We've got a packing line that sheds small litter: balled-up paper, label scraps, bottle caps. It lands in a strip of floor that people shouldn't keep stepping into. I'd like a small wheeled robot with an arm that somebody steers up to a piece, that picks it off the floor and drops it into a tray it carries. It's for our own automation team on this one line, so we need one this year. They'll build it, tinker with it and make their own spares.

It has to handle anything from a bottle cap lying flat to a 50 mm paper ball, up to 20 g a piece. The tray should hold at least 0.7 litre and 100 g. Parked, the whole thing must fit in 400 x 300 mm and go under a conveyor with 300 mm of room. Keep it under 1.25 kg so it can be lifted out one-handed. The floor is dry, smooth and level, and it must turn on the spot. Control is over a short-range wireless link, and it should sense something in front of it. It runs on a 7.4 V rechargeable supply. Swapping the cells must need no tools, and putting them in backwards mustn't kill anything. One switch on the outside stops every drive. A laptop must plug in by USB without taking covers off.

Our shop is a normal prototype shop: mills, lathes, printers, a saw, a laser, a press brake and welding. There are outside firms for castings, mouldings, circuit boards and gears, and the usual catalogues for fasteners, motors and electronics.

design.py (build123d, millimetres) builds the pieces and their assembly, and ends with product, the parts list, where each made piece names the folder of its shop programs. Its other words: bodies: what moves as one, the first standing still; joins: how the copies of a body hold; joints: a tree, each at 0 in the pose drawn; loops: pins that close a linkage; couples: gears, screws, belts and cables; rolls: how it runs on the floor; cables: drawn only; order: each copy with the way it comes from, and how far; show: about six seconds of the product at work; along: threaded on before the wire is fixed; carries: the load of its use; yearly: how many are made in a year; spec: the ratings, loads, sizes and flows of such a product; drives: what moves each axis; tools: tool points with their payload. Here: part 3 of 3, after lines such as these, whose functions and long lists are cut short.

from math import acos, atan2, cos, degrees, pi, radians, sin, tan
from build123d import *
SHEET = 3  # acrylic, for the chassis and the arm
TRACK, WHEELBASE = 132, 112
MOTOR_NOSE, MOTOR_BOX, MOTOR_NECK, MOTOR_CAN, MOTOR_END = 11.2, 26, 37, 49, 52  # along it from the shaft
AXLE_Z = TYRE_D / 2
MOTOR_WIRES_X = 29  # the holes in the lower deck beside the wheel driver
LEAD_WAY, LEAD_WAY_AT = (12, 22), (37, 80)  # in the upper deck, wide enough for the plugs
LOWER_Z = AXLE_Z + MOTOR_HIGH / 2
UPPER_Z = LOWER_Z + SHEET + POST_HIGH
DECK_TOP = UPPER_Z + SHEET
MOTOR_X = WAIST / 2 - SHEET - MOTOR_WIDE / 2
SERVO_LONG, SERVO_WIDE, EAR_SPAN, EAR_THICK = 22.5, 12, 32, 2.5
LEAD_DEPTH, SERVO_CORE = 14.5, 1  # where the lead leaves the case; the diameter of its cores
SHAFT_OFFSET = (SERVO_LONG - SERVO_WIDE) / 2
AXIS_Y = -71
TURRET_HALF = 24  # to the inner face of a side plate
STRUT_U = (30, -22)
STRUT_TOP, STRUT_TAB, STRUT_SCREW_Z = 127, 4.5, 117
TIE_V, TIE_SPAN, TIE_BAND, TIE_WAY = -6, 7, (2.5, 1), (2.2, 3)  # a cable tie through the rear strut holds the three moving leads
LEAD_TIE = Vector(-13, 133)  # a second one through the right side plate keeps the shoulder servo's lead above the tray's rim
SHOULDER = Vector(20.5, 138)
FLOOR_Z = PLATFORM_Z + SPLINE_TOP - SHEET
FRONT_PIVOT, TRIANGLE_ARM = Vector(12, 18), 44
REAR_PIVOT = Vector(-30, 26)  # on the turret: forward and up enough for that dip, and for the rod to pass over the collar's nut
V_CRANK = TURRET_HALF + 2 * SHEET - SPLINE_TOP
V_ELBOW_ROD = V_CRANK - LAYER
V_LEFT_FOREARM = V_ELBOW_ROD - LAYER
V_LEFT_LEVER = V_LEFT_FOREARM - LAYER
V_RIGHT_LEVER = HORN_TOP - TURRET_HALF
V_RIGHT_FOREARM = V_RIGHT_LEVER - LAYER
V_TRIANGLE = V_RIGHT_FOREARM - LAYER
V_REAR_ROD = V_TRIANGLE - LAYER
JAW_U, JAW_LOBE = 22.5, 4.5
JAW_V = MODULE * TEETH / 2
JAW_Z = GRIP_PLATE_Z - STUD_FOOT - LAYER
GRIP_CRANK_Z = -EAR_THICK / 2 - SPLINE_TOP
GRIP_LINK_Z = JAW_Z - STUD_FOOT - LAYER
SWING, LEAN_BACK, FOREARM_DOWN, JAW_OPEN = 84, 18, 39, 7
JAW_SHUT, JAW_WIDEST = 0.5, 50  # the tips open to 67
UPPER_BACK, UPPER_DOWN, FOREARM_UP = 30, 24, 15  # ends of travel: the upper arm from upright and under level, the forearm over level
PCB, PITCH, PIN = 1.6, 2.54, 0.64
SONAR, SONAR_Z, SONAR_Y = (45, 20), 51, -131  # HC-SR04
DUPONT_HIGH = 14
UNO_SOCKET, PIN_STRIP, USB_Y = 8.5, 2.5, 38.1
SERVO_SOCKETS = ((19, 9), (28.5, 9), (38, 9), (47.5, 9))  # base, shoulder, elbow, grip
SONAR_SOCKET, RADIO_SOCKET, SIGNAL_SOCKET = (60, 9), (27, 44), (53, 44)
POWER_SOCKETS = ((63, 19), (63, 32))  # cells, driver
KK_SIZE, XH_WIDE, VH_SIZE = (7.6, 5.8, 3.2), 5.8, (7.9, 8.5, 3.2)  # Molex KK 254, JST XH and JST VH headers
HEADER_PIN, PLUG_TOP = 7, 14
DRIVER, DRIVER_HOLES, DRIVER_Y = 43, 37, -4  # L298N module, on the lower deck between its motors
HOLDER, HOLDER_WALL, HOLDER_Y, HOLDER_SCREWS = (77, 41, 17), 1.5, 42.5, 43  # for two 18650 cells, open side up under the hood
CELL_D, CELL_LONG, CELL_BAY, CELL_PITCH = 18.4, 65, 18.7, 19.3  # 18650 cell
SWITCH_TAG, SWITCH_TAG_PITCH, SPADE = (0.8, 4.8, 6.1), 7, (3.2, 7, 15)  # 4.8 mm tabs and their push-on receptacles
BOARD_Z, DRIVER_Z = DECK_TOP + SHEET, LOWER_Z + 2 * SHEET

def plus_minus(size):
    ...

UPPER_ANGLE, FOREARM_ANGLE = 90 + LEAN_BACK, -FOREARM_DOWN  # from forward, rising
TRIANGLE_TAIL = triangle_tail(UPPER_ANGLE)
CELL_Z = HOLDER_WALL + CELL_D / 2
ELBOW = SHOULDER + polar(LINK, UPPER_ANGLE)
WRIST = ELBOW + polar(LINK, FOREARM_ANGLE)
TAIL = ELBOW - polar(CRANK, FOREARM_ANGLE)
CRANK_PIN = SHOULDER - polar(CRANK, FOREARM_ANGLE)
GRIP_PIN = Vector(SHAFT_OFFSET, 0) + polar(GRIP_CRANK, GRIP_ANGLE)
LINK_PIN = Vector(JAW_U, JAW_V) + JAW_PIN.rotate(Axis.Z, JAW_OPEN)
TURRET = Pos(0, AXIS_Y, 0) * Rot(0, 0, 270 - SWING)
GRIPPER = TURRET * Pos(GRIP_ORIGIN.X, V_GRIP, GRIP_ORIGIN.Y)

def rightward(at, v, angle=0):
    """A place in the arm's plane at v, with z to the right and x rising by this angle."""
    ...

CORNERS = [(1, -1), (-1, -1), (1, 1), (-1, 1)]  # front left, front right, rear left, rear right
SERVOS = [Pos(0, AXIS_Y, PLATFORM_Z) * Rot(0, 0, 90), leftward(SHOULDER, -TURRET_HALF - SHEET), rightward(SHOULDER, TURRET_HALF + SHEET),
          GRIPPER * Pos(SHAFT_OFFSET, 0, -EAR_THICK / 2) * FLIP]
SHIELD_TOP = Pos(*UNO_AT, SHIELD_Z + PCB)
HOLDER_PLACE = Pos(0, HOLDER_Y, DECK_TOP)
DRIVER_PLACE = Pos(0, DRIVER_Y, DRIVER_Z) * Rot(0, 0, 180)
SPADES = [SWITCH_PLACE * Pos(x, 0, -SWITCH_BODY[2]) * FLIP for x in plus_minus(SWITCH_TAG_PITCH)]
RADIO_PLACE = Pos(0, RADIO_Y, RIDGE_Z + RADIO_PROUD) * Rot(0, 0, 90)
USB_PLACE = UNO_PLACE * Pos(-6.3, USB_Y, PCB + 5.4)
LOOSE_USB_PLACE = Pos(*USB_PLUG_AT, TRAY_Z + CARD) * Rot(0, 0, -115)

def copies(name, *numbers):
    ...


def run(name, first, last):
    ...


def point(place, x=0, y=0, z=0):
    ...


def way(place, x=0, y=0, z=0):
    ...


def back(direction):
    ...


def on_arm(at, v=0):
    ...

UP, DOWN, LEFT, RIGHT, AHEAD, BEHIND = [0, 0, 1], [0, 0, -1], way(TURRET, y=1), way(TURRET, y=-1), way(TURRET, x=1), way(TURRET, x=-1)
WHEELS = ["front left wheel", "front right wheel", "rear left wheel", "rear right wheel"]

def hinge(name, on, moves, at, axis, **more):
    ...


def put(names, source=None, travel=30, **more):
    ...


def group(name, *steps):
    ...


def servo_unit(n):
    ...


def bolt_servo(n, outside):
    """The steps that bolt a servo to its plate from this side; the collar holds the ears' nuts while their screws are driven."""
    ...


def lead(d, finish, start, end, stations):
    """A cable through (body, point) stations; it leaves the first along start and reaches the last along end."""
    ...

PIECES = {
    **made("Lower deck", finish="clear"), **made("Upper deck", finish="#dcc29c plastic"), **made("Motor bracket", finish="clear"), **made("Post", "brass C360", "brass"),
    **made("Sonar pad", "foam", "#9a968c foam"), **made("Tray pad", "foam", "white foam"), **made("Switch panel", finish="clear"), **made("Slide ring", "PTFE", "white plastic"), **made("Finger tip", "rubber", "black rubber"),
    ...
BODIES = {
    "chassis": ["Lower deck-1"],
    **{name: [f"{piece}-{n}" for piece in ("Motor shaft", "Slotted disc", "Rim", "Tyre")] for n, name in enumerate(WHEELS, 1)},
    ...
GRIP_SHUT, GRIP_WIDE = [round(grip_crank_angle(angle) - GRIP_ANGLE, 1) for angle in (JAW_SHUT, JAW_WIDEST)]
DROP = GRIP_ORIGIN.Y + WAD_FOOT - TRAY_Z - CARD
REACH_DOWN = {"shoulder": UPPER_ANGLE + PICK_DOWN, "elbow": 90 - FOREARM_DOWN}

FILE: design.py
JOINTS = [
    *[hinge(name, "chassis", name, [sx * TRACK / 2, sy * WHEELBASE / 2, AXLE_Z], [1, 0, 0]) for name, (sx, sy) in zip(WHEELS, CORNERS)],
    hinge("base", "chassis", "turret", [0, AXIS_Y, FLOOR_Z], UP, range=[SWING - 90, SWING + 90]),
    # Shoulder and elbow limit each other through the links; each has its whole range with the other where "after" puts it.
    hinge("shoulder", "turret", "upper arm", on_arm(SHOULDER, V_RIGHT_LEVER), LEFT, range=[LEAN_BACK - UPPER_BACK, UPPER_ANGLE + UPPER_DOWN], after={"base": SWING, "elbow": 2}),
    hinge("elbow", "turret", "elbow crank", on_arm(SHOULDER, V_CRANK), LEFT, range=[-FOREARM_DOWN - FOREARM_UP, REACH_DOWN["elbow"]], after={"base": SWING, "shoulder": LEAN_BACK + 45}),
    hinge("crank pin", "elbow crank", "elbow rod", on_arm(CRANK_PIN, V_ELBOW_ROD), LEFT),
    hinge("forearm pivot", "upper arm", "forearm", on_arm(ELBOW, V_LEFT_LEVER), LEFT),
    hinge("right forearm pivot", "upper arm", "right forearm", on_arm(ELBOW, V_RIGHT_FOREARM), LEFT),
    hinge("triangle pivot", "upper arm", "triangle", on_arm(ELBOW, V_TRIANGLE), LEFT),
    hinge("rear rod pivot", "turret", "rear rod", on_arm(SHOULDER + REAR_PIVOT, V_REAR_ROD), LEFT),
    hinge("front rod pivot", "triangle", "front rod", on_arm(ELBOW + FRONT_PIVOT, V_TRIANGLE), LEFT),
    hinge("wrist", "forearm", "gripper", on_arm(WRIST, V_LEFT_LEVER), LEFT),
    hinge("grip", "gripper", "grip crank", point(GRIPPER, SHAFT_OFFSET, 0, GRIP_CRANK_Z), UP, range=[GRIP_SHUT, GRIP_WIDE]),
    hinge("grip pin", "grip crank", "grip link", point(GRIPPER, GRIP_PIN.X, GRIP_PIN.Y, GRIP_LINK_Z), UP),
    hinge("left jaw", "gripper", "left jaw", point(GRIPPER, JAW_U, JAW_V, JAW_Z), UP, range=[JAW_SHUT - JAW_OPEN, JAW_WIDEST - JAW_OPEN]),
    hinge("right jaw", "gripper", "right jaw", point(GRIPPER, JAW_U, -JAW_V, JAW_Z), UP),
    {"name": "litter", "type": "slide", "on": "gripper", "moves": "litter", "at": point(GRIPPER, 49, 0, JAW_Z), "axis": UP, "range": [-DROP, 150], "loose": True, "after": {"grip": GRIP_WIDE}},
]
LOOPS = [
    {"between": ["elbow rod", "forearm"], "at": on_arm(TAIL, V_LEFT_FOREARM), "axis": LEFT},
    {"between": ["rear rod", "triangle"], "at": on_arm(ELBOW + TRIANGLE_TAIL, V_REAR_ROD), "axis": LEFT},
    {"between": ["right forearm", "gripper"], "at": on_arm(WRIST, V_RIGHT_FOREARM), "axis": LEFT},
    {"between": ["front rod", "gripper"], "at": on_arm(WRIST + FRONT_PIVOT, V_RIGHT_FOREARM), "axis": LEFT},
    {"between": ["grip link", "left jaw"], "at": point(GRIPPER, LINK_PIN.X, LINK_PIN.Y, JAW_Z), "axis": UP},
]

HEADERS = [*run("Servo header", 1, 4), *run("Sensor header", 1, 2), "Signal header-1", *run("Power header", 1, 2)]
PLUGS = [header.replace("header", "plug") for header in HEADERS]
STRIPS = ["Long pin strip-1", *run("Pin strip", 1, 2), "Short pin strip-1"]
JOINS = [
    *[[f"{piece}-{n}", f"Motor shaft-{n}", "press"] for n in range(1, 5) for piece in ("Rim", "Slotted disc")],
    *[[horn_copy, f"Servo output-{n}", "press"] for n, horn_copy in enumerate(["Double horn-1", *run("Horn", 1, 3)], 1)],
    *[[cell_copy, "Cell holder-1", "snap"] for cell_copy in run("Cell", 1, 2)], ["Switch-1", "Switch panel-1", "snap"], *[[plug, "Switch-1", "press"] for plug in run("Switch plug", 1, 2)],
    # The boards' spacers are cemented on, each centred by its screw.
    *[[ring, "Upper deck-1", "glue"] for ring in run("Spacer", 3, 5)], *[[ring, "Lower deck-1", "glue"] for ring in run("Spacer", 6, 9)],
    ["Sonar pad-1", "Lower deck-1", "glue"], ["Sonar board-1", "Sonar pad-1", "glue"], ["Sonar plug-1", "Sonar board-1", "press"],
    *[[pad, other, "glue"] for pad in run("Tray pad", 1, 2) for other in ("Upper deck-1", "Tray-1")], ["Cable tie-1", "Strut-2", "tie"], ["Lead tie-1", "Right side-1", "tie"],
    *[[coin_copy, other, "glue"] for coin_copy, seat in zip(run("Hood coin", 1, 5), ["Upper deck-1"] * 3 + ["Tray-1"] * 2) for other in (seat, "Hood-1")],
    ["Finger tip-1", "Left jaw-1", "glue"], ["Finger tip-2", "Right jaw-1", "glue"],
    ["Radio socket-1", "Hood-1", "glue"], ["Radio-1", "Radio socket-1", "press"], ["USB-B plug-1", "Controller-1", "press"], ["USB-A plug-1", "Tray-1", "rests"],
    *[[part, "Shield-1", "solder"] for part in STRIPS + HEADERS], *[[part, "Controller-1", "press"] for part in STRIPS], *[[plug, header, "press"] for plug, header in zip(PLUGS, HEADERS)],
]

ORDER = [
    put("Lower deck-1"), put(run("Motor bracket", 1, 8), UP, 40),
    *[put([f"Gearbox-{n}", f"Motor can-{n}", f"Motor shaft-{n}"], DOWN) for n in range(1, 5)],
    *[step for n, (sx, _) in enumerate(CORNERS, 1) for step in (
        put(copies("Motor screw", 2 * n - 1, 2 * n), [sx, 0, 0], 35), put(copies("Lock nut", 2 * n - 1, 2 * n), [-sx, 0, 0], 6), put(f"Slotted disc-{n}", [-sx, 0, 0], 4))],
    *[put([f"Rim-{n}", f"Tyre-{n}"], [sx, 0, 0], 40) for n, (sx, _) in enumerate(CORNERS, 1)],
    put(run("Post", 1, 4), UP), put(run("Chassis screw", 1, 4), DOWN),
    put(run("Spacer", 6, 9), UP), put("Wheel driver-1", UP), put(run("Board screw", 4, 7), UP), put(run("Board nut", 4, 7), DOWN, 6), put("Switch panel-1", UP),
    put("Sonar pad-1", UP), put(["Sonar board-1", *run("Transducer", 1, 2), *run("Transducer mesh", 1, 2)], [0, -1, 0]), put("Sonar plug-1", UP),
    group("platform", put("Platform-1"), *bolt_servo(1, DOWN), put("Slide ring-1", UP), put(run("Ring screw", 1, 2), DOWN)),
    group("upper deck", put("Upper deck-1"), put("Base plate-1", UP), put(run("Platform screw", 1, 4), DOWN), put(run("Platform nut", 1, 4), UP), put("@platform", UP),
          put(["Cell holder-1", *run("Cell contact", 1, 2), *run("Cell stud", 1, 2)], UP), put(run("Holder screw", 1, 2), UP), put(run("Holder nut", 1, 2), DOWN),
          put(run("Spacer", 3, 5), UP), put("Controller-1", UP), put(run("Board screw", 1, 3), UP), put(run("Board nut", 1, 3), DOWN)),
    put("@upper deck", UP, 40), put(run("Chassis screw", 5, 8), UP),
    # The switch's leads are drawn out through its panel and pushed on; then it is snapped in.
    group("switch", put("Switch-1"), put(run("Switch plug", 1, 2), [-1, 0, 0])), put("@switch", [1, 0, 0], 50),
    group("floor", put("Turret floor-1"), put("Double horn-1", UP), put(run("Horn screw", 1, 2), UP)), put("@floor", UP), put("Spline screw-1", UP),
    group("core", put("Pivot bracket-1"), put("Left lever-1", LEFT), put("Pivot screw-1", LEFT), put("Web-1", RIGHT), put(run("Slot nut", 5, 6), way(rightward(SHOULDER, 0, UPPER_ANGLE), y=-1), 12),
          put("Slot screw-5", LEFT), put("Strut-1", AHEAD), put("Strut-2", BEHIND)),
    put("@core", UP, 40), put(copies("Slot nut", 1, 3), AHEAD, 12), put(copies("Slot nut", 2, 4), BEHIND, 12),
    group("shoulder lever", put("Right lever-1"), put("Horn-1", RIGHT), put("Horn screw-3", RIGHT)),
    group("right side", put("Right side-1"), *bolt_servo(2, RIGHT), put("Lead tie-1", in_place="tied"),
          put("Rod washer-1", LEFT), put("Rod-2", LEFT), put("Pivot screw-5", LEFT), put("@shoulder lever", LEFT), put("Long spline screw-1", LEFT)),
    put("@right side", RIGHT, 40), put(copies("Slot screw", 3, 4, 6), RIGHT),
    put("Left forearm-1", LEFT), put("Pivot screw-2", LEFT),
    group("crank", put("Elbow crank-1"), put("Horn-2", RIGHT), put("Horn screw-4", RIGHT), put("Rod-1", RIGHT), put("Pivot screw-3", LEFT)),
    group("left side", put("Left side-1"), *bolt_servo(3, LEFT), put("@crank", RIGHT), put("Spline screw-2", RIGHT)),
    put("@left side", LEFT, 40), put(run("Slot screw", 1, 2), LEFT), put("Pivot screw-4", LEFT),
    put("Triangle-1", UP), put("Pivot screw-6", LEFT, 12), put("Right forearm-1", AHEAD), put("Spacer-1", UP), put("Pivot nut-2", UP), put("Elbow screw-1", RIGHT),
    put("Front rod-1", UP), put("Long pivot screw-1", RIGHT), put("Pivot nut-1", LEFT, 12),
    group("grip drive", put("Grip crank-1"), put("Horn-3", DOWN), put("Horn screw-5", DOWN), put("Grip link-1", DOWN), put("Long pivot screw-2", UP), put("Pivot nut-3", DOWN),
          put("Link pin-1", DOWN), put("Washer-3", UP), put("Jam nut-5", UP)),
    # Each jaw goes on its screw first, and a nut is run down until the jaw just turns freely; the nut on top then locks the stud to the plate.
    *[group(f"{side} jaw".lower(), put(f"Stack screw-{n}"), put(f"{side} jaw-1", UP), put(f"Finger tip-{n}", DOWN, 10), put(f"Jam nut-{n}", UP), put(f"Washer-{n}", UP)) for n, side in enumerate(("Left", "Right"), 1)],
    # The gripper is built upside down on its collar, and both mounts are in before it is clamped.
    group("gripper", put("Grip collar-1"), put("Right mount-1", RIGHT), put("Left mount-1", LEFT), put(servo_unit(4), DOWN), put("Grip plate-1", DOWN),
          put(run("Collar screw", 7, 8), DOWN), put(run("Collar nut", 7, 8), UP, 5), put(run("Collar screw", 9, 10), UP), put(run("Collar nut", 9, 10), DOWN),
          put("@left jaw", DOWN), put("@right jaw", DOWN), put("Spacer-2", UP), put(run("Jam nut", 3, 4), UP), put("@grip drive", DOWN), put("Spline screw-3", DOWN), put("Pivot nut-4", UP)),
    put("@gripper", AHEAD, 50), put("Short pivot screw-1", LEFT), put(["Short pivot screw-2", "Pivot screw-7"], RIGHT),
    group("shield", put("Shield-1"), *[put(part, DOWN) for part in STRIPS], put(HEADERS, UP)), put("@shield", UP), put(PLUGS, UP), put("USB-B plug-1", [-1, 0, 0]),
    put("Cable tie-1", in_place="tied"),
    put(run("Tray pad", 1, 2), UP, 10), put("Tray-1", [-1, 0, 0], 60), put("USB-A plug-1", UP, 45), put(run("Hood coin", 1, 5), UP, 15), put(run("Cell", 1, 2), UP),
    # The radio's socket is glued in from inside while the hood lies beside the robot, on its long lead.
    group("hood", put("Hood-1"), put("Radio socket-1", DOWN)), put("@hood", path=[[0, 0, 20], [0, 30, 0], [0, 0, 60]]), put("Radio-1", UP), put("Paper-1", UP, 40),
]

# Rails
#   7.4 V from two 18650 cells, through the holder's protection board, the rocker switch on the left flank (the stop: it cuts all drives) and the shield's 5 A resettable fuse; 6.4 A if all stall at once
#     behind the fuse a P-channel MOSFET of 9 milliohms blocks a reversed supply
#     -> the Uno's VIN by its pin strip, 0.15 A, through a diode, so that USB cannot feed the drives; -> the wheel driver by a JST VH lead, 4 A with all four motors stalled
#     the driver's current is read on A5 at 0.94 V an ampere: the Uno drops ENA and ENB after 5 s over 2 A, and keeps the mean to 1.2 A, so that the bridge loses 3.7 W at most
#   5 V for the servos from the shield's LM2596, 3 A, for which it draws 2.2 A
#   5 V for sonar and radio from the Uno's regulator, 0.06 A
# Loads and inputs
#   left wheel motors in parallel on the driver's OUT1 and OUT2, right ones on OUT3 and OUT4: 1 A each stalled, red and black wires that stay with the lower deck;
#     front and rear motors lie end for end, so red goes to the upper tag in front and to the lower one behind
#   driver inputs ENA, IN1 to IN4, ENB on D5, D2, D4, D7, D8, D6: six-core ribbon, straight through, with ENB on pin 1 of the shield's plug
#   the leads that pass the upper deck (driver supply, driver inputs, two to the switch) all unplug, and their plugs go through its opening
#   base, shoulder, elbow and grip servos, 0.7 A each stalled, on A0 to A3: one three-core lead each, the arm's three lengthened by a splice; their potentiometers are inside them
#   sonar ECHO and TRIG on A4 and D3: four wires; radio on D12 and D13, its input divided to 3.3 V: four-core lead, 250 long; USB lead on the Uno
#     their plugs are alike, and so are pins 1 to 4: ground, the module's output (ECHO, TXD), its input (TRIG, RXD), 5 V
RED, DARK, ORANGE, BROWN = "#d8381e plastic", "black plastic", "#f0802c plastic", "#8a4424 plastic"
X, Y = [1, 0, 0], [0, 1, 0]


def fixed(*points):
    return [("chassis", list(at)) for at in points]


def riding(body, *points):
    """Points (u, v, z) of the arm that move with this body."""
    return [(body, point(TURRET, *at)) for at in points]


def into_plug(socket, aside=0):
    return fixed(point(SHIELD_TOP, socket[0] + aside, socket[1], PLUG_TOP))

def servo_exit(n, body):
    return [(body, point(SERVOS[n], SERVO_WIDE / 2, 0, -LEAD_DEPTH))]


def to_shield(n, side):
    """Behind the cells from this side, and down to the pins of a servo's header."""
    x, y, _ = point(SHIELD_TOP, *SERVO_SOCKETS[n])
    return fixed((x + 9 * side, y - 7, 120 + 3 * n), (x + side, y - 1, 118 + n)) + into_plug(SERVO_SOCKETS[n]) + fixed(point(SHIELD_TOP, *SERVO_SOCKETS[n], KK_SIZE[2] + HEADER_PIN))


def ribbon(start, first, last, stations, end=DOWN):
    """The stations, each with the way from the middle core to the signal core, which twists evenly from first to last."""
    through = lead(SERVO_CORE, None, start, end, stations)["through"]
    side, sides = Vector(first), []
    for *_, direction in through:
        side = (side - Vector(direction) * side.dot(Vector(direction))).normalized()
        sides.append(side)
    twist = degrees(atan2(side.cross(Vector(last)).dot(Vector(end)), side.dot(Vector(last))))
    return [(body, at, direction, side.rotate(Axis((0, 0, 0), direction), twist * min(1, k / (len(through) - 2))) * SERVO_CORE) for k, ((body, at, direction), side) in enumerate(zip(through, sides))]


def servo_lead(*stations):
    """Three cores side by side: ground, supply and signal, which spread to pins 1, 2 and 3 in the plug."""
    stations = [*stations[:-2], *[(body, at, DOWN, Vector(PITCH, 0)) for body, at, *_ in stations[-2:]]]
    return [{"d": SERVO_CORE, "finish": finish, "through": [[body, list(Vector(at) + side * k), direction] for body, at, direction, side in stations]} for k, finish in ((-1, BROWN), (0, RED), (1, ORANGE))]


def arm_lead(n, start, across, stations, before=()):
    """From a servo of the arm down through the tie on the rear strut, and on to the shield in a loop that is long enough for the whole swing."""
    u = STRUT_U[1] - SHEET / 2 - (n - 0.5) * SERVO_CORE
    loop = riding("turret", (u - 9 + 2 * n, TIE_V - 3, 102.5 + 2 * n))
    loop += fixed((31 + n, -46, 95 + 2 * n), (25 + n, -20, 96 + 2 * n), (32 + n, 6, 103 + 3 * n), (45 + n, 28, 110 + 3 * n), (45 + n, 54, 115 + 3 * n), (30, 67, 120 + 3 * n))
    return servo_lead(*before, *ribbon(start, across, LEFT, stations + riding("turret", (u, TIE_V, STRUT_SCREW_Z + 5))),
                      *ribbon(DOWN, LEFT, X, riding("turret", (u, TIE_V, STRUT_SCREW_Z - 4)) + loop + to_shield(n, 1)))


def motor_wire(n, pole):
    """From a motor's solder tag up through the lower deck to its side's terminal on the driver."""
    sx, sy = CORNERS[n]
    upper = -pole * sy
    tag = (sx * (MOTOR_X - 2), sy * (WHEELBASE / 2 - MOTOR_END + 1.5), AXLE_Z + 7 * upper)
    x, y = sx * (MOTOR_WIRES_X + 1.3 * upper), 2.2 * sy
    terminal = (sx * DRIVER / 2, DRIVER_Y + 7 + 2.5 * pole + 0.7 * sy, DRIVER_Z + PCB + 4)
    return lead(1.3, RED if pole > 0 else DARK, [-sx, 0, 0], [-sx, 0, 0],
                fixed(tag, *[(x, 3 * sy, AXLE_Z + 1)] * (upper < 0), (x, y, LOWER_Z + SHEET), (x - sx * 1.5, (y + 2 * terminal[1]) / 3, terminal[2] - 1 + upper), terminal))


def sonar_wire(k, finish):
    """From the sonar's plug over the nose, under the platform, round the vent and the cells to the shield: ground, echo, trigger, supply."""
    x, z = (k - 1.5) * PITCH, DECK_TOP + SHEET + 2
    return lead(1.3, finish, UP, DOWN, fixed((x, SONAR_Y - PCB / 2, SONAR_Z + SONAR[1] / 2 + DUPONT_HIGH), (x - 2, SONAR_Y, z), (x - 4 - 3 * (k == 0), -122, z + 6), (x - 5, -106, z + 3), (0.6 * x - 12, -90, z),
                                              (0.6 * x - 13, -60, z), (0.6 * x - 17, -44, z - 1), (0.6 * x - 26, -28, z), (0.5 * x - 24, -3 - 0.3 * x, z + 1),
                                              (-5, 8 - 0.6 * x, z + 3), (27 + 0.4 * x, 12 - 0.5 * x, z + 9), (39 + 0.6 * x, 24, 103), (39 + 0.6 * x, 54, 108), (24 + 0.8 * x, 68 + 0.4 * x, 117))
                + into_plug(SONAR_SOCKET, x))


def lead_way(x, y):
    """A point in the upper deck's opening."""
    return (LEAD_WAY_AT[0] + x, LEAD_WAY_AT[1] + y, UPPER_Z + SHEET / 2)


LEAD_TIE_V = -TURRET_HALF - SHEET - SERVO_CORE / 2
CELL_PLUS, CELL_MINUS = [point(HOLDER_PLACE, HOLDER[0] / 2, y, CELL_Z) for y in plus_minus(CELL_PITCH)]
CABLES = [
    *servo_lead(*ribbon(Y, X, X, servo_exit(0, "chassis") + fixed((-4, -50, 88), (-22, -46, 88), (-36, -54, 87), (-44, -48, 87), (-42, -34, 88), (-38, -16, 91), (-41, 14, 100), (-42, 50, 111)) + to_shield(0, -1))),
    # The shoulder servo's lead runs back close under its case to the tie on the side plate, and passes over the tray's rim with 5 to spare.
    *arm_lead(1, BEHIND, DOWN, riding("turret", (LEAD_TIE.X - 3, LEAD_TIE_V, LEAD_TIE.Y), (-26, -29, 133), (-30.5, -24, 133), (-28, -14, 132), (-24.5, -7.5, 128)),
              ribbon(AHEAD, UP, DOWN, servo_exit(1, "turret") + riding("turret", (32, -41.5, 134), (27, -41, 129), (14, -40, 129), (1, -37, 129), (LEAD_TIE.X + 3, LEAD_TIE_V, LEAD_TIE.Y)), BEHIND)),
    *arm_lead(2, AHEAD, UP, servo_exit(2, "turret") + riding("turret", (33, 42, 134), (25, 43, 128), (7, 41, 126), (-11, 35, 114), (-28.5, 29.5, 110), (-28, 14, 122), (-25.5, -2, 129))),
    # The gripper's lead arches free over the elbow, and the arch pays out as the arm reaches down.
    *arm_lead(3, AHEAD, LEFT, servo_exit(3, "gripper") + [("gripper", point(GRIPPER, 17, 0, 19)), ("gripper", point(GRIPPER, 7, 0, 30))] + riding("triangle", (29, -4, 241), (14, -5, 254), (1, -4, 247))
              + riding("turret", (-24, -3, 164), (-27.5, -5, 143))),
    *[sonar_wire(k, finish) for k, finish in enumerate(("#4a54a8 plastic", "#e0502c plastic", "#f0a030 plastic", "#3c9c64 plastic"))],
    # The radio's lead hangs in a loop behind the shield, so that the hood comes off and lies beside the robot to be unplugged.
    lead(2.4, "#8a6c9c plastic", DOWN, DOWN, fixed(point(RADIO_PLACE, z=-DUPONT_HIGH), (5, 116, 144), (28, 128, 132), (45, 138, 110), (30, 143, 90), (0, 144, 86), (-30, 143, 92), (-43, 134, 114), (-32, 119, 131), (-19, 112, 124))
         + into_plug(RADIO_SOCKET)),
    lead(1.3, "#b08cb0 plastic", UP, DOWN, into_plug(SIGNAL_SOCKET) + fixed((17, 111, 122), (33, 105, 116), (38, 92, 95), lead_way(0, 8), (32, 78, 69), (8, 48, 71), (-7, 20, 73.5),
                                                                            point(DRIVER_PLACE, 8, 3 + PITCH / 2 - DRIVER / 2, PCB + PIN_STRIP + DUPONT_HIGH))),
    # The wheel driver's supply: red from pin 1 of its plug to the outer terminal (+12V), black from pin 2 to the middle one (GND).
    *[lead(1.8, finish, UP, back(Y), into_plug(POWER_SOCKETS[1], -aside) + fixed((32, 94, 120 + aside), (39 + aside, 90, 104), lead_way(aside, 4), (32 + aside, 77, 63), (aside + 13, 42, 56),
                                                                                 point(DRIVER_PLACE, x, -DRIVER / 2, PCB + 4)))
      for finish, aside, x in ((RED, 2, -12), (DARK, -2, -7))],
    *[motor_wire(n, pole) for n in range(4) for pole in (1, -1)],
    lead(1.8, RED, X, X, fixed(CELL_PLUS, (47, 40, 90), (47, 60, 90), lead_way(3, -7), (38, 64, 68), (30, 36, 66), (27, 15, 65), point(SPADES[1], z=SPADE[2]))),
    lead(1.8, RED, back(X), DOWN, fixed(point(SPADES[0], z=SPADE[2]), (28, -7, 64), (36, -17, 59), (52, -18, 52), (55, -6, 49), (49, 12, 50), (41, 26, 54), (37, 60, 62), lead_way(-3, -5), (34, 76, 107), (28, 81, 123))
         + into_plug(POWER_SOCKETS[0], -2)),
    lead(1.8, DARK, X, DOWN, fixed(CELL_MINUS, (45, 59, 94), (42, 77, 107), (32, 85, 119)) + into_plug(POWER_SOCKETS[0], 2)),
    lead(4, "#3c80c8 plastic", back(X), way(LOOSE_USB_PLACE, x=1),
         fixed(point(USB_PLACE, x=-28), (-98, 101, 80), (-120, 90, 64), (-142, 82, 70), (-145, 91, 95), (-130, 102, 112), (-112, 112, 132), (-96, 111, 150), (-82, 102, 161), (-67, 80, 166), (-62, 54, 163),
               (-69, 35, 152), (-86, 29, 137), (-98, 41, 110), point(LOOSE_USB_PLACE, z=4))),
    lead(1.6, "#ecc850 plastic", way(TURRET, 0.5, 0, 0.87), way(TURRET, 0.7, 0, 0.7), riding("litter", (118, -8, 197), (131, -8, 223), (144, -8, 239))),
]

CLEAR_OF_TRAY = {"shoulder": LEAN_BACK - UPPER_BACK, "elbow": -33}
SHOW = [
    {"move": {"base": SWING, "roll": 150}, "seconds": 1.1},
    {"move": {"base": SWING, **REACH_DOWN}, "seconds": 1.1},
    {"move": {"base": SWING, "grip": GRIP_WIDE}, "seconds": 0.5},
    {"move": {"base": SWING, "grip": 0}, "seconds": 0.5},
    {"move": {"base": SWING, **CLEAR_OF_TRAY}, "seconds": 1.1},
    {"move": {"base": 0}, "seconds": 0.9},
    {"move": {"base": 0, "shoulder": 0, "elbow": 0}, "seconds": 0.4},
    {"move": {"base": 0, "grip": GRIP_WIDE}, "seconds": 0.3},
    {"move": {"litter": -DROP}, "seconds": 0.4},
]

product = {
    "name": "Litter-picking robot",
    "yearly": 1,
    "pieces": PIECES,
    "bodies": BODIES,
    "joins": JOINS,
    "joints": JOINTS,
    "loops": LOOPS,
    "couples": [{"follows": "right jaw", "drive": "left jaw", "ratio": -1, "between": ["Right jaw-1", "Left jaw-1"]}],
    "rolls": {"along": [0, -1, 0], "wheels": [[name, f"Tyre-{n}"] for n, name in enumerate(WHEELS, 1)]},
    "drives": [*[{"joint": name, "by": [f"Gearbox-{n}", f"Motor shaft-{n}"], "rated": 0.04, "peak": 0.08, "speed": 1050} for n, name in enumerate(WHEELS, 1)],
               *[{"joint": name, "by": servo_unit(n)[:2], "rated": 0.09, "peak": 0.18, "speed": 500} for n, name in enumerate(("base", "shoulder", "elbow", "grip"), 1)]],
    "tools": [{"on": "Grip plate-1", "at": point(GRIPPER, JAW_U + 30, 0, JAW_Z + SHEET / 2), "payload_kg": 0.02}],
    "carries": [{"on": ["Tray-1"], "newtons": 1}],  # a trayful of crumpled paper
    "cables": CABLES,
    "order": ORDER,
    "show": SHOW,
    "spec": {"grams": 950, "volts": 7.4},
}
